I have just come back from a builder of small machining centres. They need a flange-mounted AC spindle motor, coupled straight to the spindle. It must cut, tap in reverse, and stop at a fixed angle for tool changes.

**Volume and price:** 3,000 a year. A middle-priced product: they compare quotes, but a stopped machine costs them more.

**Output**
- 14 N m continuous and 23.5 N m for 15 minutes, up to 1,500 rpm (2.2 and 3.7 kW).
- 2.2 kW held up to 10,000 rpm, both ways.
- Their inverter is three-phase, 200 V class, good for 19 A continuous and 28 A for 15 minutes.
- Feedback on 5 V: sine and cosine, at least 100 periods a turn, and one index mark.

**Fits to**
- Flange: 150 h7 pilot, four 12 mm holes on a 185 circle.
- Shaft end: 28 j6 x 60, no key.
- Cutting coolant passes through the motor to the spindle. At the rear a rotary joint screws in (M12 x 1.25, centred in a 14 H6 bore); at the front a pipe enters a 14 mm bore, 16 deep.
- Our separate fan unit, which moves air along the motor, takes four M5 screws, 160 x 56 apart, on the rear face.
- Conduit arrives from left or right, through a 23 or 45 mm hole.

**Limits**
- 440 long over everything, 200 wide, 260 high.
- 35 kg, so that two people can fit it.
- 880 N radially at the shaft's tip, with 20,000 h of bearing life at 1,500 rpm. No steady thrust.
- Rotor balanced to G1 at top speed.
- 40 °C air, coolant splash and fine chips; mounted lying or shaft down.

**Our means:** an ordinary motor works with machining, presswork, winding and assembly. Suppliers offer castings, forgings, extrusions, sheet metal, plastics, rubber, electronics and heat treatment.

**Design reasoning**

**What 14 N m and 10,000 rpm ask for**

Continuous power is 14 x 157 rad/s = 2.2 kW, and short-time power 23.5 x 157 = 3.7 kW. At 10,000 rpm the same 2.2 kW is only 2.1 N m. The motor is therefore sized by torque at low speed and by voltage at high speed.

The worst shaft load is 880 N at the tip. The bearing centres lie 24 and 212 mm behind the flange face, so the front one carries 880 x 272 / 188 = 1,270 N.

**Induction or magnets**

A permanent-magnet rotor would be smaller and cooler. But a winding that gives about 100 V at 1,500 rpm would give about 670 V at 10,000 rpm if the inverter lost control, on a 200 V drive. A cage rotor loses its field with its current, so I take a four-pole induction motor.

**Getting the heat out**

A cast casing round the core is the usual answer. With 5 mm walls on a 174 mm core it would be 184 across, inside the 200 limit. It would also add about 1 kg of aluminium and a joint between core and air. I leave it out: the laminated core is the outer wall, a 174 square with its corners cut by 28.

A pair of air ducts runs through each corner of the core. In the rear housing each pair becomes one duct, which opens at the fan unit's face. At the front they open into the gap between flange and duct plate, round a 162 neck. Four M8 x 200 bolts clamp bracket, core and housing. At 12 N m each pulls about 12 / (0.2 x 0.008) = 7.5 kN. At a friction of 0.15 the joints hold 4 x 7,500 x 0.15 x 0.0885 = 400 N m, against 23.5.

**Core and winding**

The stack is 216 sheets of 0.5 mm M400-50A, 108 long, with a 100 bore. The rotor is 99.3, which leaves a gap of 0.35. Rated shear in the gap is 14 / (2π x 0.0497² x 0.108) = 8.4 kPa, modest for forced air. At 648,000 stator sheets a year, a progressive die is the clear choice.

There are 36 slots and 60 turns a phase in star. At 0.8 T and 52 Hz that gives 4.44 x 52 x 60 x 0.96 x 0.0043 Wb = 57 V a phase, or about 100 V between lines. More turns would save current but use up the voltage needed at top speed. I estimate 19 A continuous and 28 A peak. Each conductor is eight 0.8 mm wires, 4.0 mm², so it runs at 4.7 and 7 A/mm².

Slot liners, wedges and phase papers are PET film laminate with aramid faces, class F.

**A cage that survives the speed**

Brazed copper bars would lose less, but mean 28 bars and two rings to join in every rotor. I cast the cage through the skewed stack in A356. It conducts only 39 % of what copper does, so the bars are large, 61 mm² each, with 98 x 56 x 11 end rings. A thin ring at their 51 m/s rim speed would see 2,680 x 51² = 7 MPa, against a yield of some 80 as cast, so they need no retaining caps.

The core's bore is ground and shrunk onto a 40 mm seat. Even 10 MPa of pressure would carry 0.15 x 10 x π x 40² x 108 / 2 = 407,000 N mm, or 407 N m, against 23.5. Eight nubs on each end ring take balancing washers.

**Shaft and bearings**

The shaft is 42CrMo4 with a 10 mm coolant bore. Its weakest loaded section is the 27.6 thread relief: 880 x 77.5 / 2,030 mm³ = 34 MPa in bending, before any notch factor. Even a factor of 3 gives only about 100 MPa, against a fatigue limit above 300.

The front bearing must pass over the 28 mm shaft end, so 30 is the next standard bore: a 6206 at each end. With a dynamic rating of 19.5 kN, life under the full radial load is (19.5 / 1.27)³ = 3,600 million turns, or 40,000 h at 1,500 rpm.

The front bearing is clamped by a locknut and a retainer. The rear one slides under a 120 N wave washer, so the shaft can grow. Both sit in steel sleeves shrunk into the aluminium, because a bare aluminium seat would open when hot. Each sleeve is bored in one chucking with its casting's spigot. The spigots enter 158 registers that are turned true to the stator bore, and this keeps the small air gap even.

**Keeping coolant out at 10,000 rpm**

A lip on the 28 mm shaft would rub at 14.7 m/s without oil. Grooved labyrinths with 0.4 radial gaps do not rub. At the rear, a collar's skirt also turns over a lip on the cover. The cover has an O-ring, and the sensor's room a 4 mm drain that works lying or shaft down.

**Reading the angle round a coolant shaft**

The rotary joint takes the shaft's rear end, so a normal end-mounted encoder has no place. I use a 128-tooth steel ring on the shaft, with one reference tooth on a second track.

The magnetoresistive pickup runs at 0.15 mm, less than the tolerances of a fixed seat could add up to. Its board therefore swings on one dowel, with radial slots at the far end. It is set on a brass foil and clamped by two screws.

**Connections**

A 45 mm conduit hole needs a seat of about 57 mm, more than the box's 42 mm height in front. Behind the housing the box drops 20 mm, and the knockouts go there, one on each side. The box is moulded in PBT-GF30 V0.

Three 4 mm² leads rise through a slot in the housing and a grommet to M5 studs on a phenolic block. A separate post earths the housing. The sensor's lead and the winding thermistor's wires go to one signal socket.

**Castings and small parts**

Front bracket and rear housing are gravity die-cast A356, which suits 3,000 a year and thick bosses. The bracket needs sand cores round its neck. The thin rear cover is pressure die-cast A380. Rings, retainer and earth post are turned from free-cutting steel.

**Building and opening it**

The shaft stands upright on an anvil, so that pressing and shrinking forces do not pass through the balls.

1. Shrink on the rotor core, grind its rim, balance the rotor and fit the rear bearing.
2. Fit the front bracket with its bearing, then the locknut and labyrinth ring.
3. Turn the work over; lower on the wound stator, then the rear housing, and tighten the tie bolts.
4. Fit the sensor ring and head, and set the gap.
5. Fit and wire the terminal box; try the sensor.
6. Fit the cover, collar and lid.

For service the collar is drawn off by its tapped holes. The cover then comes away under the box and bares the sensor.

**Check against the brief**

- Torque and power: sized for 14 and 23.5 N m; to be tested.
- 2.2 kW at 10,000 rpm: estimated pull-out 2.8 kW at 200 V; to be tested. Below about 177 V it would fall short. The buyer must state the inverter's lowest output; if that is under 177 V, the coils need fewer turns and, as no current is spare, a longer core.
- Current: estimated 19 and 28 A, all that the inverter gives; to be tested. If it draws more, turns and core length must be recalculated.
- Feedback: met, 128 periods against 100, and one index.
- Tapping in reverse and stopping at a fixed angle: the index gives the reference; to be tested with their inverter.
- Sensor gap: friction alone holds it, through a plastic holder that can creep. To be measured again after heat and vibration; if it drifts, the holder needs metal bushes.
- Flange, shaft end, coolant and conduit interfaces: met, with a 150 h7 pilot and four 12 mm holes on 185; 28 j6 x 60, no key; M12 x 1.25, 14 H6 and a 14 bore 16 deep; 23 and 45 mm knockouts.
- Fan unit: its screw holes are met, M5 and 160 x 56 apart. The box overhangs the fan's room, so behind its slope the fan unit must stay within 74 mm above the axis. This is open until the unit's drawing is checked; a taller one needs a changed box.
- Size: met, 397 x 177 x 232 against 440 x 200 x 260, without fan unit and rotary joint.
- Mass: estimated 26 kg, possibly nearer 30; to be weighed against 35.
- Radial load and life: met by calculation, 40,000 h at 1,500 rpm against 20,000. Grease life is to be tested.
- Balance G1: to be tested on each rotor.
- 40 °C air: winding estimated at about 90 °C with the fan; to be tested.
- Splash and chips: to be tested.
- Price: not costed; suppliers' quotes are needed before release.

**Trade-offs I accept**

- 3.7 kW is expected only up to about 7,500 rpm.
- With 880 N held at top speed, the front bearing lasts only about 6,000 h.
- The cage alloy costs rotor heat.
- The spigots are only 2.8 mm high, with up to 0.05 of play.
- Spanner room at the terminal nuts is tight.

design.py (build123d, millimetres) builds the pieces and their assembly, and ends with product, the parts list, where each made piece names the folder of its shop programs. Its other words: bodies: what moves as one, the first standing still; joins: how the copies of a body hold; joints: a tree, each at 0 in the pose drawn; flexible: thin and springy; cables: drawn only; order: each copy with the way it comes from, and how far; show: about six seconds of the product at work; stands: false if it is held, hung or bolted down; mounted: what a wall, door or bench holds; in_place: wound, tied or threaded where it sits; carries: the load of its use; yearly: how many are made in a year; spec: the ratings, loads, sizes and flows of such a product; drives: what moves each axis; tools: tool points with their payload; tolerances: datums, sizes and fits that matter, by piece. Part 1 of 3:

FILE: design.py
"""Flange-mounted AC spindle motor: four-pole cage induction motor, 2.2 kW continuous and 3.7 kW for 15 minutes.

Stations (names in X_) run along the motor's axis from the flange's mounting face, positive toward the drive end.
Pieces on that axis have it as their own Z, with their own Y toward the terminal box.
A turned contour is a list of corners: (diameter, z), (diameter, z, chamfer) or (diameter, z, 0, radius).
"""
import math

from build123d import *


# ---- Frame
BODY_W, BODY_CUT, BODY_R = 174, 28, 2  # chamfered square: across flats, corner cut, edge radius
FLANGE_W, FLANGE_CUT, FLANGE_T, FLANGE_BREAK = 175, 18, 10, 0.5
PILOT_D, PILOT_H = 150, 4  # motor flange 150 h7, four holes on a 185 circle
MOUNT_PCD, MOUNT_HOLE = 185, 12
NECK_D, NECK_FILLET, DUCT_PLATE_T, BOLT_ROOM_D = 162, 5, 5, 22
REGISTER_D, SPIGOT_H, COIL_ROOM_D = 158, 2.8, 151
REGISTER_PLAY, REGISTER_LEAD = 0.02, 0.3  # H7/j6, drawn home by the tie bolts; both registers are turned on the bonded core, true to its bore
TIE_PCD, TIE_ANGLE, TIE_D, TIE_HOLE, TIE_LENGTH = 177, 62, 8, 9, 200  # four tie bolts, set like a pinwheel
TIE_BOSS_D, TIE_BOSS_END = 16, -25
TIE_TAPPED, TIE_DRILLED = 20, 24
PIN_D, PIN_L, PIN_WALL, PIN_LEAD, PIN_SLOT = 8, 120, 1.5, 1.8, 1  # a spring pin through the core earths every sheet
PIN_SOCKET_D, PIN_SOCKET = 8.5, 3.5  # its ends clock the bracket and the housing
DUCT_INNER_R, DUCT_OUTER, DUCT_WEB, DUCT_HALF, DUCT_R = 83, 99, 4, 17, 3.5  # a pair of air ducts in each corner
SHEET_T, SHEETS, END_PLATE_T = 0.5, 216, 3
STACK_L = SHEETS * SHEET_T
HOUSING_L, HOUSING_DRAFT, HOUSING_R, SEAM_BREAK = 79, 1, 6, 0.5
AXIS_HEIGHT = BODY_W / 2 + HOUSING_L * math.tan(math.radians(HOUSING_DRAFT))

X_CORE_FRONT = -56
X_STACK_FRONT = X_CORE_FRONT - END_PLATE_T
X_STACK_REAR = X_STACK_FRONT - STACK_L
X_STACK_MID = X_STACK_FRONT - STACK_L / 2
X_SEAM = X_STACK_REAR - END_PLATE_T
X_REAR = X_SEAM - HOUSING_L

# ---- Stator slots and winding
BORE_D, AIR_GAP, SLOTS, POLES = 100, 0.35, 36, 4
BELT = SLOTS // POLES // 3  # slots to a pole and phase
COIL_TURNS, STRANDS, WIRE_D, MEAN_TURN = 10, 8, 0.8, 470  # single layer; few enough turns for a 200 V inverter to give the rated power at top speed
PHASE_TURNS = COIL_TURNS * BELT * POLES // 2  # a phase's coils are all in series
TOOTH_W, SLOT_MOUTH, SLOT_SHOULDER, SLOT_END = 4.4, 2.6, 51.2, 67  # SLOT_END: centre of the round slot bottom
LINER_T, LINER_PROUD, WEDGE_T, WEDGE_LAP = 0.25, 4, 0.5, 4  # the wedge is a U, whose legs lap inside the liner
COIL_GAP, COIL_END_L, BELT_ARC = 8, 36, 26  # from the stack to the coil ends' near and far faces; degrees that a belt's wires fan out to
TIERS = {"U": (64.5, 71), "V": (58.6, 63.9), "W": (52.5, 58)}  # radii of each phase's coil ends
PAPER_T, PAPER_PROUD, PAPER_LAP, PAPER_SHIFT = 0.25, 3, 20, 0.2  # a paper to each pole; it lies off centre, and so laps the next by 20 degrees
PAPER_W, PAPER_ARC = COIL_END_L + PAPER_PROUD - LINER_PROUD, 360 / POLES + PAPER_LAP  # from the liners' ends to beyond the copper
INNER_PAPER_R, OUTER_PAPER_R = ((TIERS[a][1] + TIERS[b][0] - PAPER_T) / 2 for a, b in ("WV", "VU"))
LACES, CORD_D = 12, 1
THERMISTOR_D, THERMISTOR_L, THERMISTOR_DEPTH, THERMISTOR_ANGLE = 3, 18, 16, 10  # its bead lies in the middle of the rear coil end

# ---- Rotor
ROTOR_D, CORE_SEAT_D, BARS = BORE_D - 2 * AIR_GAP, 40, 28
ROTOR_STOCK = 0.3  # on the stamped sheets' bore and rim, until the cage is cast
BAR_TOP, BAR_TOP_R, BAR_FOOT, BAR_FOOT_R = 46.2, 2.6, 34, 1.3  # pear-shaped closed slot: two circles
BAR_SHRINK = 0.02
SKEW = 360 / SLOTS
END_RING_D, END_RING_BORE, END_RING_L, END_RING_DRAFT = 98, 56, 11, 3  # the rings cover the bars' whole section; their hoop stress is 6 MPa at top speed
NUBS, NUB_PCD, NUB_D, NUB_H = 8, 80, 6, 5  # each takes up to 2 g of staked balancing washers: 190 g mm a plane

# ---- Bearings and seals
BEARING_BORE, BEARING_D, BEARING_W, BEARING_LAND, BALL_PCD, BALL_D = 30, 62, 16, 40, 46, 9.5  # 6206
X_FRONT_BEARING, X_REAR_BEARING = -32, -220  # their rear faces
NUT_D, NUT_W, NUT_PITCH = 45, 7, 1.5  # KM6
HUB_D, X_HUB_END, ABUTMENT_D = 92, -34, 55
X_HUB_FACE = -1.5  # set back, so that a coupling on the labyrinth ring turns clear of it
X_WALL_OUT, X_WALL_IN, LAND_D, X_LAND, PILOT_BORE, RIBS, RIB_T = -10, -15.5, 112, -4, 134, 8, 5  # ribbed front wall
RETAINER_T, RETAINER_BORE, RETAINER_PCD = 6, 37, 78
RETAINER_M, RETAINER_HOLE, RETAINER_CSK, RETAINER_TAPPED, RETAINER_DRILLED = 5, 5.5, 11.2, 12, 14.5
RETAINER_GAP = 0.3  # it stands off the hub, so that its screws clamp the outer ring
LABYRINTH_D, LABYRINTH_STEP = 61, 4.5  # the bracket's counterbore
LABYRINTH_GAP, LABYRINTH_END_GAP = 0.4, 1  # running gaps, across and along the axis
LABYRINTH_GROOVE, LABYRINTH_GROOVE_W = 1.2, 2
FRONT_SLEEVE_D, SLEEVE_D, SLEEVE_LEAD, SLEEVE_LIP, SLEEVE_LIP_BORE = 68, 70, 2, 2.7, 50
SLEEVE_SHRINK = 0.09  # the steel sleeves stay tight at 100 C
FRONT_SLEEVE_BORE, SLEEVE_BORE = BEARING_D + 0.01, BEARING_D + 0.02  # 62 H6 and G6, bored once the sleeves are in, in one chucking with the spigots
WAVE_OD, WAVE_ID, WAVE_T, WAVE_HIGH = 61.6, 52.3, 0.7, 2.8  # 5.54 high when free: it presses with 120 N
X_SLEEVE_FRONT = X_REAR_BEARING + BEARING_W + SLEEVE_LEAD
X_SLEEVE_REAR = X_REAR_BEARING - WAVE_HIGH - SLEEVE_LIP
BALANCE_HOLES, BALANCE_D, BALANCE_PCD, BALANCE_TAPPED, BALANCE_DRILLED = 6, 4, 42, 6, 7.5  # for the last trim and for a puller; blind, so that nothing passes the labyrinths

# ---- Shaft
DRIVE_D, DRIVE_L = 28, 60  # keyless shaft end 28 j6 x 60
STUB_D, X_STUB_END, STUB_AF, STUB_FLAT_L, STUB_FLAT_ANGLE = 22, -295, 19, 7, 125
COLLAR_D, X_COLLAR_END = 53, -281
X_COLLAR_FRONT, X_COLLAR_STOP, COLLAR_STOP_D = -258, -269, 25
COLLAR_HUB_D, COLLAR_SKIRT_BORE = 40, 50  # its hub turns in the cover, and its skirt over the cover's lip
SHOULDER_D, CORE_STOP_D, CORE_STOP_L = 36, 46, 8
COOLANT_D, PIPE_SEAT_D, PIPE_SEAT_L = 10, 14, 16
UNION_D, UNION_PITCH, UNION_TAPPED, UNION_DRILLED = 12, 1.25, 22, 26  # M12 x 1.25 for a rotary joint
UNION_PILOT_D, UNION_PILOT_L = 14, 6  # its centring bore, 14 H6, ground true to the journals
X_THREAD, THREAD_L, RELIEF_W, THREAD_RELIEF_D = -8, 7, 2.5, 27.6  # M30 x 1.5 for the locknut
UNDERCUT = 0.6  # grinding relief, on the diameter
K5, SHRINK, CORE_SHRINK = 0.01, 0.03, 0.05  # interference of bearings, of rings and of the rotor core
DRIVE_LIMITS, JOURNAL_LIMITS = [-0.004, 0.009], [-0.008, 0.001]  # 28 j6 and 30 k5, from the sizes as drawn

# ---- Rear housing and cover
WEB_FRONT, WEB_REAR, REAR_HUB_D, SENSOR_PAD_D, X_SENSOR_PAD = -43, -52, 85, 94, -229
SENSOR_ROOM_D, SHAFT_HOLE_D = 146, 36
TIE_CBORE, TIE_SINK, LOCK_WASHER_T = 14, 11, 2
FAN_D, FAN_TAPPED, FAN_DRILLED, FAN_SPAN = 5, 10, 13, (160, 56)  # four tapped holes for a fan unit, clear of the terminal box
EYE_D, EYE_Z, EYE_MOUTH = 8, -51, 9.5
EYE_TAPPED, EYE_DRILLED, EYE_BOSS_D = 16, 19, 16  # deep enough for an eye bolt DIN 580 M8
DRAIN_D, DRAIN_Z, DRAIN_DEPTH = 4, -54.5, 20  # under the sensor's room and next to the web, so that it drains lying or shaft down
PAD_W, PAD_L, PAD_TOP, PAD_R, PAD_BLEND = 122, 64, 93, 5, 4  # seat of the terminal box
X_LEADS, LEAD_SLOT_W, LEAD_SLOT_L, LEAD_SLOT_FLOOR = -203, 26, 50, 82
LEAD_HOLE, X_SENSOR_LEAD, SENSOR_LEAD_HOLE, LEAD_HOLE_END = 22, -234, 11, 66  # from the slot into each room; the web between them stays whole
COVER_D, COVER_SINK, COVER_RIM_D, COVER_RIM_H = 156, 2, 132, 14.5
COVER_FLAT_D, COVER_H, COVER_WALL, COVER_HUB_L, COVER_LEAD = 64, 19, 3, 7, 0.8
COVER_LIP_D, COVER_LIP_H = 48, 4  # a dam round the bore, under the collar's skirt
COVER_PCD, COVER_BOSS_D, COVER_HOLE, COVER_CBORE, COVER_GRIP = 116, 13, 4.5, 9, 10
COVER_TAPPED, COVER_DRILLED, SEALING_RING_T = 12, 15, 1
O_RING_BORE, O_RING_CORD, O_GROOVE_W, O_GROOVE_DEPTH = 150, 1.5, 2, 1.15  # under the cover: squeezed 23 %, in a groove filled to 77 %
O_RING_R = (O_RING_BORE + O_RING_CORD) / 2
X_COVER = X_REAR + COVER_SINK

# ---- Speed and position sensor
RING_TEETH, RING_MODULE, RING_BORE, RING_TEETH_W, RING_W, X_RING = 128, 0.4, 26, 5.5, 9, -233
RING_D = RING_MODULE * (RING_TEETH + 2)
INDEX_D, INDEX_W, INDEX_R, SENSOR_GAP = 48, 1.2, 1.5, 0.15  # the index track is cut away but for one whole tooth
PULLER_HOLES, PULLER_M, PULLER_PCD = 3, 4, 37
BOARD_W, BOARD_H, BOARD_T, BOARD_R, BOARD_FOOT = 48, 28, 1.6, 1.5, 27.5  # BOARD_FOOT: from the axis to its lower edge
BOARD_HOLE, BOARD_HOLE_X, BOARD_HOLE_Y = 3.6, 19, 10.5  # M3, ISO 273 coarse: room for the board to swing
DOWEL_D, DOWEL_L, DOWEL_X, DOWEL_Y, DOWEL_DEPTH, DOWEL_DRILL, DOWEL_DRILLED = 3, 12, 20.5, 4, 6.5, 2.8, 8  # the first dowel is the board's pivot, the second ends its swing
SENSOR_SET = 0.4  # the gap is set on a gauge foil: the pickup swings this far toward the ring and away from it
BOARD_SWING = 2 * SENSOR_SET  # each way, in the radial slots at the board's far end
BOARD_PIVOT, DOWEL_SLOT_W = DOWEL_D + 0.05, DOWEL_D + 0.5
DOWEL_SLOT_L, SCREW_SLOT_L = DOWEL_D + 2 * BOARD_SWING, BOARD_HOLE + 2 * BOARD_SWING
HOLDER_WALL, HOLDER_SEAT, HOLDER_H, HOLDER_BOSS_D, HOLDER_PLAY, HOLDER_HOLE = 1.5, 3, 7, 8, 0.5, 3.4
SENSOR_TAPPED, SENSOR_DRILLED, SENSOR_WASHER_T, SENSOR_LOCK_T = 8.5, 10.5, 0.5, 1
PICKUP_W, PICKUP_L, PICKUP_H = 10, 7, 8
HEADER_W, HEADER_L, HEADER_H, PLUG_PROUD = 10.75, 4.05, 4.25, 2.5

# ---- Terminal box: its own origin lies under the middle of the lid, on the base
BASE_GASKET_T, BASE_GASKET_SET, LID_GASKET_T, LID_GASKET_SET = 2, 1.3, 3, 2  # closed-cell nitrile foam, free and squeezed
X_BOX, BOX_BASE = -257, PAD_TOP + BASE_GASKET_SET
FOOT_D, RAIL_Y, RAIL_W, LID_STOP_D, STOP_PLAY = 8.5, 51, 2.5, 7.5, 0.25  # stops that limit the squeeze
BOX_L, BOX_W, BOX_H, BOX_WALL, BOX_DRAFT, BOX_R, BOX_EDGE_R = 145, 133, 42, 3, 1.5, 3, 1  # sizes at the rim
BOX_DROP, BOX_STEP = 20, -2.5  # the rear part lies deeper, behind a slope of 45 degrees
NOTCH_FRONT, NOTCH_REAR, NOTCH_W = 64.5, -67.5, 109  # the corners are drawn in under the ears
EAR_SPAN, EAR_W, EAR_R, EAR_FOOT = 153, 11, 4, 25
KNOCKOUT_X, KNOCKOUT_Z, KNOCKOUT_RINGS, KNOCKOUT_RAYS = -37, 11.5, (45, 23, 6), 8
GLAND_PAD, GLAND_FACE_R, GROOVE_W = 0.3, 28.5, 1  # the pad leans with the wall, so that a gland and its nut seat on parallel faces
KNOCKOUT_WEB = 0.5  # even, under all grooves
GROOVE_DEPTH = BOX_WALL + GLAND_PAD - KNOCKOUT_WEB
INSERT_D, INSERT_L, INSERT_HOLE_L, INSERT_CORE_D = 5.6, 8, 9, 4.3  # hole for a heat-set insert M4 with a 6.3 knurl
BOX_SCREW_X, BOX_SCREW_Y, BOX_HOLE, BOX_TAPPED, BOX_DRILLED = (62, 15), 30, 5.5, 12.5, 15.5
GROMMET_HOLE, GROMMET_BORE, GROMMET_OD, GROMMET_LIP = 20, 15, 25, 2
EARTH_AT, EARTH_WINDOW = (40, 27), 14
POST_M, POST_PITCH, POST_STUD, POST_AF, POST_L = 6, 1, 11, 10, 15  # earth post: M6 at 6 N m, so that its M5 screw at 2 N m can't undo it
EARTH_M, EARTH_TAPPED, EARTH_DRILLED, SERRATED_T = 5, 9.5, 11, 0.7
SOCKET_AT, SOCKET_PITCH, SOCKET_BOSS_D, SOCKET_PILOT, SOCKET_SEAT, SOCKET_EAR_T = (38, -50), 10, 6.5, 2.3, 11, 2
SOCKET_L, SOCKET_W, SOCKET_H, SOCKET_EAR_L, SOCKET_POST_D = 20, 20, 12, 8, 4
LID_L, LID_W, LID_H, LID_WALL, LID_R, LID_TOP = 159, 139, 10.5, 2.5, 5.5, 49
LID_ARCH_R, LID_RELIEF_R, LID_RELIEF = 29.7, 32.3, 1.2  # room for a conduit fitting's nut
LID_RIB_T, LID_WELL_D, LID_WELL, LID_HOLE = 1.8, 9, 3.4, 4.5
LID_SEAT = LID_TOP - BOX_H - LID_GASKET_SET  # from the lid's top to its sealing rib
BLOCK_W, BLOCK_H, BLOCK_DECK, POLE_PITCH, BARRIER_T, BARRIER_H = 18, 10, 3, 15.5, 2.2, 17
BLOCK_EAR_T, STUD_HOLE, STUD_AF = 4, 5.3, 8.3
LUG_T, LUG_NECK, LUG_BARREL, LUG_SLEEVE_D, LUG_SLEEVE_L, LUG_SPLAY = 1, 8.3, 5.6, 6.7, 13.5, 10  # ring terminal M5
WASHER_T, SPRING_WASHER_T, THIN_NUT_H = 1, 1.6, 2.5  # M5

GROMMET_AT = (X_LEADS - X_BOX, 0)
BOX_SCREWS = [(x, s * BOX_SCREW_Y) for x in BOX_SCREW_X for s in (-1, 1)]
LID_SCREWS = [(sx * (EAR_SPAN - EAR_W) / 2, sy * (BOX_W - EAR_W) / 2) for sx in (-1, 1) for sy in (-1, 1)]
SOCKET_SCREWS = [(SOCKET_AT[0], SOCKET_AT[1] + s * SOCKET_PITCH / 2) for s in (-1, 1)]
SENSOR_SCREWS = [(s * BOARD_HOLE_X, BOARD_FOOT + BOARD_HOLE_Y) for s in (-1, 1)]
SENSOR_DOWELS = [(s * DOWEL_X, BOARD_FOOT + DOWEL_Y) for s in (-1, 1)]
POLE_Y = [-POLE_PITCH, 0, POLE_PITCH]

UP, DOWN = (Align.CENTER, Align.CENTER, Align.MIN), (Align.CENTER, Align.CENTER, Align.MAX)


def tan(degrees):
    return math.tan(math.radians(degrees))


def polar(r, degrees):
    return (r * math.cos(math.radians(degrees)), r * math.sin(math.radians(degrees)))


def circle_of(pcd, count, first=0):
    return [polar(pcd / 2, first + 360 * k / count) for k in range(count)]


TIE_BOLTS = circle_of(TIE_PCD, 4, TIE_ANGLE)
FAN_HOLES = [(sx * FAN_SPAN[0] / 2, sy * FAN_SPAN[1] / 2) for sx in (-1, 1) for sy in (-1, 1)]
PIN_HOLES = circle_of(TIE_PCD, 4, 90 - TIE_ANGLE)
PIN_AT = PIN_HOLES[-1]
RETAINER_SCREWS = circle_of(RETAINER_PCD, 4, 45)
COVER_SCREWS = circle_of(COVER_PCD, 4, 45)


# ---------------------------------------------------------------- shared sketches

def chamfered(contour):
    """A contour with each chamfer written out as its two corners."""
    out = []
    for k, p in enumerate(contour):
        if len(p) != 3:
            out.append(p)
            continue
        for q in (contour[k - 1], contour[(k + 1) % len(contour)]):
            dr, dz = (q[0] - p[0]) / 2, q[1] - p[1]
            f = p[2] / math.hypot(dr, dz)
            out.append((p[0] + 2 * dr * f, p[1] + dz * f))
    return out


def half_section(contour):
    corners = chamfered(contour)
    with BuildSketch(Plane.XZ) as section:
        with BuildLine():
            Polyline(*[(p[0] / 2, p[1]) for p in corners], close=True)
        make_face()
        for p in corners:
            if len(p) == 4:
                fillet(section.vertices().sort_by_distance((p[0] / 2, p[1], 0))[0], p[3])
    return section.sketch


def octagon(width, cut):
    a, b = width / 2, width / 2 - cut
    return [(a, b), (b, a), (-b, a), (-a, b), (-a, -b), (-b, -a), (b, -a), (a, -b)]


def body_outline(width=BODY_W, cut=BODY_CUT, radius=BODY_R):
    with BuildSketch() as outline:
        Polygon(*octagon(width, cut), align=None)
        fillet(outline.vertices(), radius)
    return outline.sketch


def ducts(web=DUCT_WEB):
    """The air ducts of all four corners; without a web, each pair is one duct."""
    with BuildSketch() as pair:
        with Locations((DUCT_OUTER, 0)):
            Rectangle(DUCT_OUTER / 2, 2 * DUCT_HALF, align=(Align.MAX, Align.CENTER))
        Circle(DUCT_INNER_R, mode=Mode.SUBTRACT)
        if web:
            Rectangle(3 * DUCT_OUTER, web, mode=Mode.SUBTRACT)
        fillet(pair.vertices(), DUCT_R)
    with BuildSketch() as corners:
        with PolarLocations(0, 4, 45):
            add(pair.sketch)
    return corners.sketch


def core_outline(bore, pin_hole=PIN_D):
    with BuildSketch() as outline:
        add(body_outline())
        Circle(bore / 2, mode=Mode.SUBTRACT)
        add(ducts(), mode=Mode.SUBTRACT)
        with Locations(*TIE_BOLTS):
            Circle(TIE_HOLE / 2, mode=Mode.SUBTRACT)
        with Locations(*PIN_HOLES):
            Circle(pin_hole / 2, mode=Mode.SUBTRACT)  # four, since the sheets are turned by quarters as they are stacked
    return outline.sketch


SLOT_HALF_ANGLE = 180 / SLOTS
SLOT_R = polar(SLOT_END, SLOT_HALF_ANGLE)[1] - TOOTH_W / 2


def slot_flank(start, inset=0):
    """Where a slot's flank begins, and where it meets the round bottom."""
    dx, dy = polar(SLOT_R - inset, 90 + SLOT_HALF_ANGLE)
    return (start, dy - (SLOT_END + dx - start) * tan(SLOT_HALF_ANGLE)), (SLOT_END + dx, dy)


def slot(start, inset=0):
    """A stator slot along +X between parallel teeth."""
    (x0, y0), (x1, y1) = slot_flank(start, inset)
    with BuildSketch() as outline:
        with BuildLine():
            Polyline((x1, y1), (x0, y0), (x0, -y0), (x1, -y1))
            ThreePointArc((x1, -y1), (SLOT_END + SLOT_R - inset, 0), (x1, y1))
        make_face()
    return outline.sketch


def bar_slot(inset=0):
    """A rotor slot along +X."""
    lean = 90 + math.degrees(math.asin((BAR_TOP_R - BAR_FOOT_R) / (BAR_TOP - BAR_FOOT)))
    (x0, y0), (x1, y1) = polar(BAR_FOOT_R - inset, lean), polar(BAR_TOP_R - inset, lean)
    x0, x1 = x0 + BAR_FOOT, x1 + BAR_TOP
    with BuildSketch() as outline:
        with BuildLine():
            Line((x0, -y0), (x1, -y1))
            ThreePointArc((x1, -y1), (BAR_TOP + BAR_TOP_R - inset, 0), (x1, y1))
            Line((x1, y1), (x0, y0))
            ThreePointArc((x0, y0), (BAR_FOOT - BAR_FOOT_R + inset, 0), (x0, -y0))
        make_face()
    return outline.sketch


def looking_down(z):
    return Plane(origin=(0, 0, z), x_dir=(1, 0, 0), z_dir=(0, 0, -1))


def drafted(sketch, amount, angle):
    """A sketch extruded along its normal, its sides leaning in by angle (out, if that is negative)."""
    plane = Plane(sketch.faces()[0])
    with BuildPart() as prism:
        extrude(sketch, amount)
        draft([f for f in prism.faces() if abs(f.normal_at().dot(plane.z_dir)) < 0.01], plane, angle)
    return prism.part


def tap_drill(d):
    return {3: 2.5, 4: 3.3, 5: 4.2, 6: 5, 8: 6.8, 12: 10.8}[d]


def stepped_hole(d, depth, core, drilled):
    """A blind hole from z = 0 downward: its finished length, the drilled length and the drill's point."""
    with BuildPart() as hole:
        revolve(half_section([(0, 0), (d, 0), (d, -depth), (core, -depth), (core, -drilled), (0, -drilled - core / 2 * tan(20))]), Axis.Z)
    return hole.part


def tapped_hole(d, tapped, drilled):
    return stepped_hole(d, tapped, tap_drill(d), drilled)


def facing_rear(x, y, z):
    return Location((x, y, z), (180, 0, 0))


# ---------------------------------------------------------------- front bracket

X_NECK_END = X_CORE_FRONT + DUCT_PLATE_T
BRACKET_FRONT = [(ABUTMENT_D, -LABYRINTH_STEP, 0.5), (LABYRINTH_D, -LABYRINTH_STEP), (LABYRINTH_D, X_HUB_FACE, 0.5), (HUB_D, X_HUB_FACE), (HUB_D + 1, X_LAND, 0, 1.5),
                 (LAND_D, X_LAND, 0, 1.5), (LAND_D + 1, X_WALL_OUT, 0, 3), (PILOT_BORE - 1, X_WALL_OUT, 0, 3), (PILOT_BORE, PILOT_H), (PILOT_D, PILOT_H, 0.5), (PILOT_D, 0)]
BRACKET_NECK = [(FLANGE_W - 2, 0), (FLANGE_W - 2, -FLANGE_T), (NECK_D, -FLANGE_T, 0, NECK_FILLET), (NECK_D, X_NECK_END, 0, 2), (BODY_W - 2, X_NECK_END), (BODY_W - 2, X_CORE_FRONT)]
BRACKET_REAR = [(REGISTER_D - REGISTER_PLAY, X_CORE_FRONT), (REGISTER_D - REGISTER_PLAY, X_CORE_FRONT - SPIGOT_H, REGISTER_LEAD), (COIL_ROOM_D, X_CORE_FRONT - SPIGOT_H),
                (COIL_ROOM_D - 2.5, X_WALL_IN, 0, 3), (HUB_D + 1, X_WALL_IN, 0, 3), (HUB_D, X_HUB_END), (FRONT_SLEEVE_D, X_HUB_END, 0.5),
                (FRONT_SLEEVE_D, X_FRONT_BEARING + BEARING_W), (ABUTMENT_D, X_FRONT_BEARING + BEARING_W)]


def tie_boss(end):
    """A tie bolt's boss along +X, from the duct plate to end, blended into a strip of the neck."""
    with BuildPart() as post:
        with BuildSketch(Plane.XY.offset(X_NECK_END)):
            with Locations(((TIE_PCD - TIE_BOSS_D) / 2, 0)):
                SlotCenterToCenter(TIE_BOSS_D, TIE_BOSS_D)
        extrude(amount=end - X_NECK_END)
        if end < -FLANGE_T:
            fillet(post.edges().group_by(Axis.Z)[-1], 4)
    with BuildPart() as boss:
        with Locations((0, 0, X_NECK_END)):
            Cylinder(NECK_D / 2, -FLANGE_T - X_NECK_END, rotation=(0, 0, 180), align=UP)
        add(post.part)
        on_neck = lambda p: p.X > 0 and abs(math.hypot(p.X, p.Y) - NECK_D / 2) < 0.01 and X_NECK_END + 0.1 < p.Z < -FLANGE_T - 0.1
        fillet([e for e in boss.edges() if on_neck(e @ 0.5)], 2)
        Cylinder(NECK_D / 2 - 2, -3 * X_NECK_END, mode=Mode.SUBTRACT)
        with Locations((TIE_PCD / 2, 0)):
            Box(2 * TIE_BOSS_D, TIE_BOSS_D + 8, -3 * X_NECK_END, mode=Mode.INTERSECT)
    return boss.part


def bracket_body(contour):
    """The bracket's cast shape about a contour."""
    with BuildPart() as body:
        revolve(half_section(contour), Axis.Z)
        for outline, z0, z1 in ((body_outline(FLANGE_W, FLANGE_CUT), -FLANGE_T, 0), (body_outline(), X_CORE_FRONT, X_NECK_END)):
            with BuildSketch(Plane.XY.offset(z0)):
                add(outline)
                Circle(NECK_D / 2, mode=Mode.SUBTRACT)
            extrude(amount=z1 - z0)
        long, short = tie_boss(-FLANGE_T), tie_boss(TIE_BOSS_END)
        add([Rotation(0, 0, TIE_ANGLE + 90 * k) * boss for k, boss in enumerate((long, short, long, short))])
        with BuildSketch(looking_down(X_LAND - 1), mode=Mode.PRIVATE) as rib:
            Rectangle((PILOT_BORE - LAND_D) / 2 + 4, RIB_T)
        rib = drafted(rib.sketch, X_LAND - X_WALL_OUT, -3)
        with PolarLocations((LAND_D + PILOT_BORE) / 4, RIBS):
            add(rib)
        with Locations(*[(x, y, -FLANGE_T) for x, y in circle_of(MOUNT_PCD, 4, 45)]):
            Cylinder(BOLT_ROOM_D / 2, NECK_FILLET, align=DOWN, mode=Mode.SUBTRACT)  # flat seats for the mounting bolts
    return body.part


def make_front_bracket():
    tie_hole, retainer_hole = tapped_hole(TIE_D, TIE_TAPPED, TIE_DRILLED), tapped_hole(RETAINER_M, RETAINER_TAPPED, RETAINER_DRILLED)
    with BuildPart() as bracket:
        add(bracket_body(BRACKET_FRONT + BRACKET_NECK + BRACKET_REAR))
        extrude(ducts().moved(Location((0, 0, X_CORE_FRONT))), DUCT_PLATE_T, mode=Mode.SUBTRACT)
        with Locations(*circle_of(MOUNT_PCD, 4, 45)):
            Cylinder(MOUNT_HOLE / 2, FLANGE_T, align=DOWN, mode=Mode.SUBTRACT)
        with Locations(*[facing_rear(x, y, X_HUB_END) for x, y in RETAINER_SCREWS]):
            add(retainer_hole, mode=Mode.SUBTRACT)
        with Locations(*[facing_rear(x, y, X_CORE_FRONT) for x, y in TIE_BOLTS]):
            add(tie_hole, mode=Mode.SUBTRACT)
        with Locations((*PIN_AT, X_CORE_FRONT)):
            Cylinder(PIN_SOCKET_D / 2, PIN_SOCKET, align=UP, mode=Mode.SUBTRACT)
        chamfer(bracket.faces().filter_by(Plane.XY).filter_by(lambda f: abs(f.center().Z) < 0.01).sort_by(SortBy.AREA)[-1].outer_wire().edges(), FLANGE_BREAK)
    return bracket.part


# ---------------------------------------------------------------- stator

def stator_slot():
    with BuildSketch() as outline:
        add(slot(SLOT_SHOULDER))
        with Locations((BORE_D / 2, 0)):
            Rectangle(4, SLOT_MOUTH)
    return outline.sketch


def make_stator_sheet():
    outline, gap = core_outline(BORE_D), stator_slot()
    with BuildPart() as sheet:
        with BuildSketch():
            add(outline)
            with PolarLocations(0, SLOTS):
                add(gap, mode=Mode.SUBTRACT)
        extrude(amount=SHEET_T)
    return sheet.part


def make_stator_end_plate():
    """Its z = 0 lies on the sheets. All eight holes are alike, so that it serves at either end."""
    with BuildPart() as plate:
        extrude(core_outline(REGISTER_D, TIE_HOLE), END_PLATE_T)
        chamfer(plate.edges().group_by(Axis.Z)[-1].filter_by(GeomType.CIRCLE).sort_by(SortBy.RADIUS)[-1], REGISTER_LEAD)
    return plate.part


LINER_L, WEDGE_END = STACK_L + 2 * LINER_PROUD, SLOT_SHOULDER + WEDGE_LAP
THERMISTOR_AT = polar(sum(TIERS["V"]) / 2, THERMISTOR_ANGLE)


def make_slot_liner():
    with BuildPart() as liner:
        extrude(slot(SLOT_SHOULDER), LINER_L / 2, both=True)
        extrude(slot(SLOT_SHOULDER - 1, LINER_T), LINER_L / 2, both=True, mode=Mode.SUBTRACT)
    return liner.part


def lined_slot(inset):
    """The room in a liner, less inset, with the wedge's bends as its corners."""
    with BuildSketch() as room:
        add(slot(SLOT_SHOULDER + inset, LINER_T + inset))
        fillet(room.vertices().group_by(Axis.X)[0], 2 * WEDGE_T - inset)
    return room.sketch


def make_slot_wedge():
    outside, inside = lined_slot(0), lined_slot(WEDGE_T)
    with BuildPart() as wedge:
        with BuildSketch():
            add(outside)
            add(inside, mode=Mode.SUBTRACT)
            Rectangle(2 * WEDGE_END, 4 * SLOT_R, mode=Mode.INTERSECT)
        extrude(amount=LINER_L / 2, both=True)
    return wedge.part


def make_winding(phase):
    """One phase: twelve coil sides in four belts of three slots. At the liners' ends each belt fans out into its own tier. Single wires"""
    inner, outer = TIERS[phase]
    near, far = STACK_L / 2 + COIL_GAP, STACK_L / 2 + COIL_END_L
    middle = 360 / SLOTS * (BELT * list(TIERS).index(phase) + (BELT - 1) / 2)
    section = lined_slot(WEDGE_T) + slot(WEDGE_END, LINER_T)
    with BuildPart() as belt:
        with BuildSketch(Plane.XZ.rotated((0, 0, -BELT_ARC / 2))):
            with Locations(*[((inner + outer) / 2, s * (LINER_L / 2 + COIL_GAP / 2)) for s in (-1, 1)]):
                Rectangle(outer - inner - 0.4, COIL_GAP)
        revolve(axis=Axis.Z, revolution_arc=BELT_ARC)
        with BuildSketch():
            with PolarLocations(0, BELT, -(BELT - 1) * SLOT_HALF_ANGLE, BELT * 360 / SLOTS):
                add(section)
        extrude(amount=LINER_L / 2, both=True)
    with BuildPart() as winding:
        with BuildSketch(Plane.XZ):
            with Locations(*[((inner + outer) / 2, s * (near + far) / 2) for s in (-1, 1)]):
                RectangleRounded(outer - inner, far - near, 2)
        revolve(axis=Axis.Z)
        with PolarLocations(0, POLES, middle):
            add(belt.part)
        if phase == "V":
            with Locations((*THERMISTOR_AT, -far)):
                Cylinder(THERMISTOR_D / 2 + 0.05, THERMISTOR_DEPTH, align=UP, mode=Mode.SUBTRACT)  # the wires part round the thermistor
    return winding.part


def make_phase_paper(inner):
    with BuildPart() as paper:
        with BuildSketch(Plane.XZ):
            with Locations((inner, 0)):
                Rectangle(PAPER_T, PAPER_W, align=(Align.MIN, Align.CENTER))
        revolve(axis=Axis.Z, revolution_arc=PAPER_ARC)
    return paper.part


def make_lacing():
    """A turn of cord round the three tiers of a coil end and their papers."""
    with BuildPart() as cord:
        with BuildSketch(Plane.XZ, mode=Mode.PRIVATE) as loop:
            RectangleRounded(TIERS["U"][1] - TIERS["W"][0] + CORD_D, PAPER_W + CORD_D, 2 + CORD_D / 2)
        path = loop.sketch.wire()
        with BuildSketch(Plane(origin=path @ 0, z_dir=path % 0)):
            Circle(CORD_D / 2)
        sweep(path=path)
    return cord.part


def make_thermistor():
    """A bead in a sleeve, with its tip at z = 0."""
    with BuildPart() as thermistor:
        Cylinder(THERMISTOR_D / 2, THERMISTOR_L, align=DOWN)
        fillet(thermistor.edges().group_by(Axis.Z)[-1], 1)
    return thermistor.part


# ---------------------------------------------------------------- rotor

def make_rotor_sheet():
    gap = bar_slot()
    with BuildPart() as sheet:
        with BuildSketch():
            Circle(ROTOR_D / 2)
            Circle(CORE_SEAT_D / 2, mode=Mode.SUBTRACT)
            with PolarLocations(0, BARS):
                add(gap, mode=Mode.SUBTRACT)
        extrude(amount=SHEET_T)
    return sheet.part


END_RING_PLACES = [Location((0, 0, STACK_L)), Location((0, 0, 0), (180, 0, 0))]  # on the cage, whose z = 0 is the stack's rear face


def end_ring():
    lean = 2 * END_RING_L * tan(END_RING_DRAFT)
    with BuildPart() as ring:
        revolve(half_section([(END_RING_BORE, 0), (END_RING_D, 0), (END_RING_D - lean, END_RING_L, 0, 1), (END_RING_BORE + lean, END_RING_L, 0, 1)]), Axis.Z)
        with Locations(*[(x, y, END_RING_L) for x, y in circle_of(NUB_PCD, NUBS)]):
            Cone(NUB_D / 2, NUB_D / 2 - NUB_H * tan(END_RING_DRAFT), NUB_H, align=UP)
    return ring.part


def make_cage():
    """Skewed bars and two end rings with balancing nubs, cast as one through the stack."""
    bar, ring = Solid.extrude_linear_with_rotation(bar_slot(BAR_SHRINK).face(), (0, 0, 0), (0, 0, STACK_L), SKEW), end_ring()
    with BuildPart() as cage:
        with PolarLocations(0, BARS):
            add(bar)
        with Locations(*END_RING_PLACES):
            add(ring)
    return cage.part


def undercut(d, z, way):
    """A grinding relief in diameter d at the shoulder z; the seat lies toward way. Its corners run from front to rear."""
    corners = [(d, z + way * RELIEF_W), (d - UNDERCUT, z + way * RELIEF_W), (d - UNDERCUT, z)]
    return corners if way > 0 else corners[::-1]


X_REAR_SHOULDER = X_REAR_BEARING + BEARING_W
X_CORE_SEAT_END = X_STACK_REAR - 2
SHAFT_FRONT = [(DRIVE_D, DRIVE_L, 1), (DRIVE_D, 0), (DRIVE_D + SHRINK, -0.5), (DRIVE_D + SHRINK, X_THREAD), (BEARING_BORE, X_THREAD - 1),
               (BEARING_BORE, X_THREAD - THREAD_L), (THREAD_RELIEF_D, X_THREAD - THREAD_L), (THREAD_RELIEF_D, X_THREAD - THREAD_L - RELIEF_W),
               (BEARING_BORE + K5, X_THREAD - THREAD_L - RELIEF_W, 0.3), *undercut(BEARING_BORE + K5, X_FRONT_BEARING, 1), (SHOULDER_D, X_FRONT_BEARING, 0.3),
               (SHOULDER_D, X_STACK_FRONT + CORE_STOP_L), (CORE_STOP_D, X_STACK_FRONT + CORE_STOP_L, 1)]
SHAFT_REAR = [(CORE_STOP_D, X_STACK_FRONT, 0.3), (CORE_SEAT_D + CORE_SHRINK, X_STACK_FRONT), (CORE_SEAT_D + CORE_SHRINK, X_CORE_SEAT_END, 1), (SHOULDER_D, X_CORE_SEAT_END),
              (SHOULDER_D, X_REAR_SHOULDER, 0.3), *undercut(BEARING_BORE + K5, X_REAR_SHOULDER, -1), (BEARING_BORE + K5, X_RING, 0.3),
              (RING_BORE + SHRINK, X_RING), (RING_BORE + SHRINK, X_RING - RING_W - 1), (COLLAR_STOP_D, X_RING - RING_W - 2), (COLLAR_STOP_D, X_COLLAR_STOP, 0.2),
              (STUB_D + SHRINK, X_COLLAR_STOP), (STUB_D + SHRINK, X_COLLAR_END + 0.5), (STUB_D, X_COLLAR_END), (STUB_D, X_STUB_END, 0.5)]
SHAFT_BORE = [(UNION_PILOT_D, X_STUB_END, 0.5), (UNION_PILOT_D, X_STUB_END + UNION_PILOT_L), (UNION_D, X_STUB_END + UNION_PILOT_L), (UNION_D, X_STUB_END + UNION_TAPPED),
              (tap_drill(UNION_D), X_STUB_END + UNION_TAPPED), (tap_drill(UNION_D), X_STUB_END + UNION_DRILLED),
              (COOLANT_D, X_STUB_END + UNION_DRILLED), (COOLANT_D, DRIVE_L - PIPE_SEAT_L), (PIPE_SEAT_D, DRIVE_L - PIPE_SEAT_L), (PIPE_SEAT_D, DRIVE_L, 1)]


def make_shaft():
    with BuildPart() as shaft:
        revolve(half_section(SHAFT_FRONT + SHAFT_REAR + SHAFT_BORE), Axis.Z)
        with Locations(*[(0, s * (STUB_AF + STUB_D) / 2, X_STUB_END) for s in (-1, 1)]):
            Box(STUB_D, STUB_D, STUB_FLAT_L, align=UP, mode=Mode.SUBTRACT)  # spanner flats
    return shaft.part


def labyrinth_grooves(d, starts):
    """Grooves in diameter d, each from its start rearward."""
    return [(d - 2 * LABYRINTH_GROOVE * deep, z - LABYRINTH_GROOVE_W * far) for z in starts for deep, far in ((0, 0), (1, 0), (1, 1), (0, 1))]


# The labyrinth ring's z = 0 is its front face; its skirt turns in the bracket's bore, round the locknut.
# Its hub stops on the locknut's face, so a coupling's thrust goes by nut and inner ring to the shaft's shoulder; a wide chamfer clears the thread.
LABYRINTH_SKIRT_D, LABYRINTH_L, LABYRINTH_GROOVES = ABUTMENT_D - 2 * LABYRINTH_GAP, 14, (-6, -10)
X_NUT_FACE, X_RING_FLANGE = X_FRONT_BEARING + BEARING_W + NUT_W, LABYRINTH_END_GAP - LABYRINTH_STEP
LABYRINTH = [(DRIVE_D, 0, 0.3), (LABYRINTH_D - 2 * LABYRINTH_GAP, 0, 0.3), (LABYRINTH_D - 2 * LABYRINTH_GAP, X_RING_FLANGE), (LABYRINTH_SKIRT_D, X_RING_FLANGE),
             *labyrinth_grooves(LABYRINTH_SKIRT_D, LABYRINTH_GROOVES),
             (LABYRINTH_SKIRT_D, -LABYRINTH_L, 0.3), (NUT_D + 3, -LABYRINTH_L), (NUT_D + 3, X_NUT_FACE), (DRIVE_D, X_NUT_FACE, 1.5)]


def make_labyrinth_ring():
    balance_hole = tapped_hole(BALANCE_D, BALANCE_TAPPED, BALANCE_DRILLED)
    with BuildPart() as ring:
        revolve(half_section(LABYRINTH), Axis.Z)
        with Locations(*circle_of(BALANCE_PCD, BALANCE_HOLES)):
            add(balance_hole, mode=Mode.SUBTRACT)
    return ring.part


# The collar's z = 0 is its rear face. It is a flinger: its skirt covers the cover's lip, and its grooved hub turns in the cover's bore.
COLLAR_L, COLLAR_SEAT_L, COLLAR_GROOVES = X_COLLAR_FRONT - X_COLLAR_END, X_COLLAR_STOP - X_COLLAR_END, (21, 17)
COLLAR_SKIRT_Z = X_COVER - COVER_H - LABYRINTH_END_GAP - X_COLLAR_END
COLLAR_FLOOR_Z = COLLAR_SKIRT_Z - COVER_LIP_H

COLLAR = [(STUB_D, 0, 0.3), (STUB_D, COLLAR_SEAT_L, 0.3), (COLLAR_STOP_D + 1, COLLAR_SEAT_L), (COLLAR_STOP_D + 1, COLLAR_L, 0.5), (COLLAR_HUB_D, COLLAR_L, 0.5),
          *labyrinth_grooves(COLLAR_HUB_D, COLLAR_GROOVES),
          (COLLAR_HUB_D, COLLAR_FLOOR_Z), (COLLAR_SKIRT_BORE, COLLAR_FLOOR_Z), (COLLAR_SKIRT_BORE, COLLAR_SKIRT_Z), (COLLAR_D, COLLAR_SKIRT_Z, 0.3), (COLLAR_D, 0, 0.5)]


def make_rear_collar():
    balance_hole = tapped_hole(BALANCE_D, BALANCE_TAPPED, BALANCE_DRILLED)
    with BuildPart() as collar:
        revolve(half_section(COLLAR), Axis.Z)
        with Locations(*[facing_rear(x, y, 0) for x, y in circle_of(BALANCE_PCD, BALANCE_HOLES)]):
            add(balance_hole, mode=Mode.SUBTRACT)
    return collar.part


SENSOR_RING = [(RING_BORE, 0, 0.3), (RING_D, 0), (RING_D, RING_W), (RING_BORE, RING_W, 0.3)]


def make_sensor_ring():
    pitch_r = RING_MODULE * RING_TEETH / 2
    base_r = polar(pitch_r, 20)[0]
    involute = lambda r: math.degrees(math.tan(math.acos(base_r / r)) - math.acos(base_r / r))
    flank = [(r, 90 / RING_TEETH + involute(r) - involute(pitch_r)) for r in (pitch_r - 1.25 * RING_MODULE, pitch_r, RING_D / 2 + 0.05)]
    with BuildSketch() as gap:
        with BuildLine():
            left, right = (ThreePointArc(*[polar(r, s * a) for r, a in flank]) for s in (1, -1))
            Line(left @ 0, right @ 0)
            Line(left @ 1, right @ 1)
        make_face()
    with BuildPart() as ring:
        revolve(half_section(SENSOR_RING), Axis.Z)
        with BuildSketch(Plane.XY.offset(RING_TEETH_W)) as track:
            Circle(RING_D)
            Circle(INDEX_D / 2, mode=Mode.SUBTRACT)
            Rectangle(2 * RING_D, INDEX_W, align=(Align.MIN, Align.CENTER), mode=Mode.SUBTRACT)
            fillet(track.vertices().filter_by(lambda v: 0 < v.X < RING_D / 2), INDEX_R)
        extrude(amount=RING_W, mode=Mode.SUBTRACT)  # leaves the reference tooth, one mark a turn
        with BuildSketch():
            with PolarLocations(0, RING_TEETH, 180 / RING_TEETH):
                add(gap.sketch)
            with Locations(*circle_of(PULLER_PCD, PULLER_HOLES)):
                Circle(PULLER_M / 2)  # tapped, for a puller
        extrude(amount=RING_W, mode=Mode.SUBTRACT)
    return ring.part


# ---------------------------------------------------------------- bearings and their seats

def make_bearing_inner():
    with BuildPart() as ring:
        revolve(half_section([(BEARING_BORE, 0, 0, 1), (BEARING_LAND, 0), (BEARING_LAND, BEARING_W), (BEARING_BORE, BEARING_W, 0, 1)]), Axis.Z)
        with Locations((0, 0, BEARING_W / 2)):
            Torus(BALL_PCD / 2, BALL_D / 2 + 0.02, mode=Mode.SUBTRACT)  # raceway
    return ring.part


def make_bearing_outer():
    """The outer ring with its two shields, and the balls' path as one ring"""
    lip, land = BEARING_LAND + 0.6, 2 * BALL_PCD - BEARING_LAND
    with BuildPart() as ring:
        revolve(half_section([(lip, 0.5), (land + 2, 0.5), (land + 2, 0), (BEARING_D, 0, 0, 1), (BEARING_D, BEARING_W, 0, 1), (land + 2, BEARING_W), (land + 2, BEARING_W - 0.5),
                              (lip, BEARING_W - 0.5), (lip, BEARING_W - 1.5), (land, BEARING_W - 1.5), (land, 1.5), (lip, 1.5)]), Axis.Z)
        with Locations((0, 0, BEARING_W / 2)):
            Torus(BALL_PCD / 2, BALL_D / 2)
    return ring.part


def make_locknut():
    with BuildPart() as nut:
        revolve(half_section([(BEARING_BORE, 0), (38, 0), (NUT_D, 2), (NUT_D, NUT_W), (BEARING_BORE, NUT_W)]), Axis.Z)
        with PolarLocations(NUT_D / 2, 4):
            Box(4, 5, NUT_W, align=UP, mode=Mode.SUBTRACT)
    return nut.part


# The retainer's z = 0 faces the hub's end; its nose presses on the outer ring. It is screwed down in the open, before the shaft goes in.
RETAINER_NOSE = X_FRONT_BEARING - X_HUB_END + RETAINER_GAP
RETAINER = [(RETAINER_BORE, -RETAINER_T, 0.5), (HUB_D, -RETAINER_T, 0.5), (HUB_D, 0, 0.5), (BEARING_D - 0.1, 0), (BEARING_D - 0.1, RETAINER_NOSE, 0.5),
            (ABUTMENT_D, RETAINER_NOSE), (ABUTMENT_D, 0), (RETAINER_BORE, 0, 0.5)]


def make_bearing_retainer():
    with BuildPart() as retainer:
        revolve(half_section(RETAINER), Axis.Z)
        with Locations(*[facing_rear(x, y, -RETAINER_T) for x, y in RETAINER_SCREWS]):
            CounterSinkHole(RETAINER_HOLE / 2, RETAINER_CSK / 2, RETAINER_T, 90)
    return retainer.part


SLEEVE_L = X_SLEEVE_FRONT - X_SLEEVE_REAR
SLEEVE = [(SLEEVE_LIP_BORE, 0, 0.3), (SLEEVE_D + SLEEVE_SHRINK, 0, 1), (SLEEVE_D + SLEEVE_SHRINK, SLEEVE_L, 0.3), (SLEEVE_BORE, SLEEVE_L, 1), (SLEEVE_BORE, SLEEVE_LIP), (SLEEVE_LIP_BORE, SLEEVE_LIP)]
FRONT_SLEEVE_L = X_FRONT_BEARING + BEARING_W - X_HUB_END
FRONT_SLEEVE = [(FRONT_SLEEVE_BORE, 0, 0.8), (FRONT_SLEEVE_D + SLEEVE_SHRINK, 0, 0.3), (FRONT_SLEEVE_D + SLEEVE_SHRINK, FRONT_SLEEVE_L, 1), (FRONT_SLEEVE_BORE, FRONT_SLEEVE_L, 0.5)]


def make_front_sleeve():
    """Steel seat for the locating bearing; shrunk in rather than cast in, and then bored"""
    with BuildPart() as sleeve:
        revolve(half_section(FRONT_SLEEVE), Axis.Z)
    return sleeve.part


def make_bearing_sleeve():
    """Steel seat for the sliding bearing; shrunk in rather than cast in, and then bored"""
    with BuildPart() as sleeve:
        revolve(half_section(SLEEVE), Axis.Z)
    return sleeve.part


def make_wave_washer():
    wave = (WAVE_HIGH - WAVE_T) / 2
    rims = [Edge.make_spline([(*polar(d / 2, a), wave + polar(wave, 3 * a)[0]) for a in range(0, 360, 10)], periodic=True) for d in (WAVE_ID, WAVE_OD)]
    with BuildPart() as washer:
        extrude(Face.make_surface_from_curves(*rims), amount=WAVE_T, dir=(0, 0, 1))
    return washer.part


# ---------------------------------------------------------------- rear housing (z = 0 at the seam) and cover

HOUSING_FRONT = [(REGISTER_D - REGISTER_PLAY, 0), (REGISTER_D - REGISTER_PLAY, SPIGOT_H, REGISTER_LEAD), (COIL_ROOM_D, SPIGOT_H), (COIL_ROOM_D - 3, WEB_FRONT, 0, 3),
                 (REAR_HUB_D + 1, WEB_FRONT, 0, 3), (REAR_HUB_D, X_SLEEVE_FRONT - X_SEAM), (SLEEVE_D, X_SLEEVE_FRONT - X_SEAM, 0.5), (SLEEVE_D, X_SLEEVE_REAR - X_SEAM),
                 (SHAFT_HOLE_D, X_SLEEVE_REAR - X_SEAM)]
HOUSING_REAR = [(SHAFT_HOLE_D, X_SENSOR_PAD - X_SEAM), (SENSOR_PAD_D, X_SENSOR_PAD - X_SEAM), (SENSOR_PAD_D + 1, WEB_REAR, 0, 3), (SENSOR_ROOM_D - 2, WEB_REAR, 0, 3),
                (SENSOR_ROOM_D, COVER_SINK - HOUSING_L), (COVER_D, COVER_SINK - HOUSING_L), (COVER_D, 0.5 - HOUSING_L), (COVER_D + 1, -HOUSING_L)]
EYE = Location((EYE_Z * tan(HOUSING_DRAFT) - BODY_W / 2, 0, EYE_Z), (0, HOUSING_DRAFT - 90, 0))  # square to the drafted side
DRAIN_AT = (0, DRAIN_Z * tan(HOUSING_DRAFT) - BODY_W / 2, DRAIN_Z)
*PAD_HOLES, POST_HOLE = [(y, PAD_TOP, X_BOX + x - X_SEAM) for x, y in [*BOX_SCREWS, EARTH_AT]]
LEAD_SLOT_Z = X_LEADS - X_SEAM - (LEAD_SLOT_L - LEAD_SLOT_W) / 2
LEAD_HOLES = {LEAD_HOLE: (0, LEAD_SLOT_FLOOR, X_LEADS - X_SEAM), SENSOR_LEAD_HOLE: (0, LEAD_SLOT_FLOOR, X_SENSOR_LEAD - X_SEAM)}


def housing_outside(stock):
    """The flaring prism, with the box's seat blended into its top and its upper corners."""
    flare, rear = (HOUSING_L + stock) * tan(HOUSING_DRAFT), -HOUSING_L - stock
    prism = drafted(body_outline(BODY_W + 2 * flare, BODY_CUT + 0.6 * flare, HOUSING_R + flare).moved(Location((0, 0, rear))), HOUSING_L + 2 * stock, HOUSING_DRAFT)
    with BuildSketch(Plane.XY.offset(rear)) as plan:
        with Locations((0, PAD_TOP + flare + stock / 2)):
            Rectangle(PAD_W + 2 * stock * tan(HOUSING_DRAFT), BODY_CUT, align=(Align.CENTER, Align.MAX))
    with BuildPart() as pad:
        add(drafted(plan.sketch, PAD_L + stock, HOUSING_DRAFT))
        fillet(pad.faces().sort_by(Axis.Z)[-1].edges().filter_by(Axis.Y), PAD_R)
    with BuildPart() as outside:
        add(prism)
        add(pad.part)
        fillet(new_edges(prism, pad.part, combined=outside.part).filter_by(lambda e: e.center().Z > rear + 1), PAD_BLEND)
    return outside.part


def inner_boss(radius, d, z):
    """A boss along +X in the sensor's room, from its wall in to radius and from z up to the web."""
    with BuildSketch(Plane.XY.offset(z)) as boss:
        with Locations(((radius + SENSOR_ROOM_D / 2) / 2, 0)):
            SlotCenterToCenter(SENSOR_ROOM_D / 2 - radius, d)
    return drafted(boss.sketch, WEB_REAR + 1 - z, -2)


def housing_body(contour, stock=0):
    """The housing's cast shape about a contour, with stock on both ends and on the box's seat."""
    join_d, length, rear = 2 * DUCT_INNER_R - 3, HOUSING_L + 2 * stock, -HOUSING_L - stock
    outside, cover_boss = housing_outside(stock), inner_boss(COVER_PCD / 2, COVER_BOSS_D, rear + COVER_SINK)
    eye_boss = inner_boss(BODY_W / 2 - EYE_TAPPED, EYE_BOSS_D, EYE_Z - EYE_BOSS_D / 2)
    with BuildPart() as body:
        add(outside)
        Cylinder(join_d / 2, 3 * HOUSING_L, mode=Mode.SUBTRACT)
        revolve(half_section([*contour, (join_d + 1, rear), (join_d + 1, stock)]), Axis.Z)
        for duct in ducts(0).faces():
            add(drafted(looking_down(stock) * Sketch([duct]), length, HOUSING_DRAFT), mode=Mode.SUBTRACT)
        with PolarLocations(0, 4, 45):
            add(cover_boss)
        add(eye_boss, rotation=(0, 0, 180))
    return body.part


def make_rear_housing():
    fan_hole, cover_hole = tapped_hole(FAN_D, FAN_TAPPED, FAN_DRILLED), tapped_hole(4, COVER_TAPPED, COVER_DRILLED)
    sensor_hole, dowel_hole = tapped_hole(3, SENSOR_TAPPED, SENSOR_DRILLED), stepped_hole(DOWEL_D, DOWEL_DEPTH, DOWEL_DRILL, DOWEL_DRILLED)
    box_hole, post_hole, eye_hole = tapped_hole(5, BOX_TAPPED, BOX_DRILLED), tapped_hole(POST_M, BOX_TAPPED, BOX_DRILLED), tapped_hole(EYE_D, EYE_TAPPED, EYE_DRILLED)
    body = housing_body(HOUSING_FRONT + HOUSING_REAR)
    with BuildPart() as housing:
        add(body)
        chamfer(housing.faces().filter_by(Plane.XY).filter_by(lambda f: abs(f.center().Z) < 0.01)[0].outer_wire().edges(), SEAM_BREAK)
        split(bisect_by=Plane.XZ.offset(-PAD_TOP), keep=Keep.TOP)  # the box's seat is milled flat
        with Locations(*[facing_rear(x, y, -HOUSING_L) for x, y in TIE_BOLTS]):
            CounterBoreHole(TIE_HOLE / 2, TIE_CBORE / 2, TIE_SINK, HOUSING_L)
        with Locations(PIN_AT):
            Cylinder(PIN_SOCKET_D / 2, PIN_SOCKET, align=DOWN, mode=Mode.SUBTRACT)
        for hole, places, station in ((fan_hole, FAN_HOLES, X_REAR), (cover_hole, COVER_SCREWS, X_COVER), (sensor_hole, SENSOR_SCREWS, X_SENSOR_PAD), (dowel_hole, SENSOR_DOWELS, X_SENSOR_PAD)):
            with Locations(*[facing_rear(x, y, station - X_SEAM) for x, y in places]):
                add(hole, mode=Mode.SUBTRACT)
        with BuildSketch(Plane.XY.offset(X_COVER - X_SEAM)):
            Circle(O_RING_R + O_GROOVE_W / 2)
            Circle(O_RING_R - O_GROOVE_W / 2, mode=Mode.SUBTRACT)
        extrude(amount=O_GROOVE_DEPTH, mode=Mode.SUBTRACT)
        for hole, places in ((box_hole, PAD_HOLES), (post_hole, [POST_HOLE])):
            with Locations(*[Location(p, (-90, 0, 0)) for p in places]):
                add(hole, mode=Mode.SUBTRACT)
        with BuildSketch(Plane.XZ.offset(-PAD_TOP)):
            with Locations((0, LEAD_SLOT_Z)):
                SlotOverall(LEAD_SLOT_L, LEAD_SLOT_W, rotation=90)
        extrude(amount=PAD_TOP - LEAD_SLOT_FLOOR, mode=Mode.SUBTRACT)  # way for the leads, from both rooms to the box
        for d, place in LEAD_HOLES.items():
            with Locations(Location(place, (-90, 0, 0))):
                Cylinder(d / 2, LEAD_SLOT_FLOOR - LEAD_HOLE_END, align=DOWN, mode=Mode.SUBTRACT)
        with Locations(Location(DRAIN_AT, (90, 0, 0))):
            Hole(DRAIN_D / 2, DRAIN_DEPTH)
        with Locations(EYE):
            add(eye_hole, mode=Mode.SUBTRACT)
            Cone(0, EYE_MOUTH / 2, EYE_MOUTH / 2, align=DOWN, mode=Mode.SUBTRACT)
    return housing.part


# The cover's z = 0 is its seat; the collar's hub turns in its bore.
COVER_SPIGOT_D, COVER_BORE, COVER_HUB_Z, COVER_LIP_Z = COVER_D - 0.1, COLLAR_HUB_D + 2 * LABYRINTH_GAP, COVER_HUB_L - COVER_H, -COVER_H - COVER_LIP_H
COVER_OUTSIDE = [(COVER_SPIGOT_D, -COVER_SINK), (COVER_RIM_D, -COVER_RIM_H, 0, 1.5), (COVER_FLAT_D, -COVER_H), (COVER_LIP_D + 0.5, -COVER_H, 0, 0.8), (COVER_LIP_D, COVER_LIP_Z, 0, 0.5)]
COVER_INSIDE = [(COVER_BORE + 2 * COVER_WALL - 1, COVER_HUB_Z, 0, 1), (COVER_BORE + 2 * COVER_WALL, COVER_WALL - COVER_H, 0, 2),
                (COVER_RIM_D - 2.5, COVER_WALL - COVER_RIM_H, 0, 2), (COVER_SPIGOT_D - 10, -COVER_SINK - 1), (COVER_SPIGOT_D - 10.4, 0)]
COVER = [(COVER_SPIGOT_D, 0, 0.4), *COVER_OUTSIDE, (COVER_BORE, COVER_LIP_Z, COVER_LEAD), (COVER_BORE, COVER_HUB_Z), *COVER_INSIDE]


def cover_body(contour, stock=0):
    """The cover's cast shape about a contour, with stock on its screw bosses."""
    with BuildPart() as body:
        revolve(half_section(contour), Axis.Z)
        with Locations(*[(x, y, 1 - COVER_RIM_H) for x, y in COVER_SCREWS]):
            Cone(COVER_BOSS_D / 2 + 0.2, COVER_BOSS_D / 2 - 0.5, COVER_RIM_H - 1 + stock, align=UP)
        with Locations(*[(x, y, -COVER_GRIP) for x, y in COVER_SCREWS]):
            Cone(COVER_CBORE / 2 + 0.5, COVER_CBORE / 2, COVER_H - COVER_GRIP, align=DOWN, mode=Mode.SUBTRACT)
            Cone(COVER_HOLE / 2, COVER_HOLE / 2 + (COVER_GRIP + stock) * tan(3), COVER_GRIP + stock, align=UP, mode=Mode.SUBTRACT)  # cored screw holes
    return body.part


def make_rear_cover():
    return cover_body(COVER)
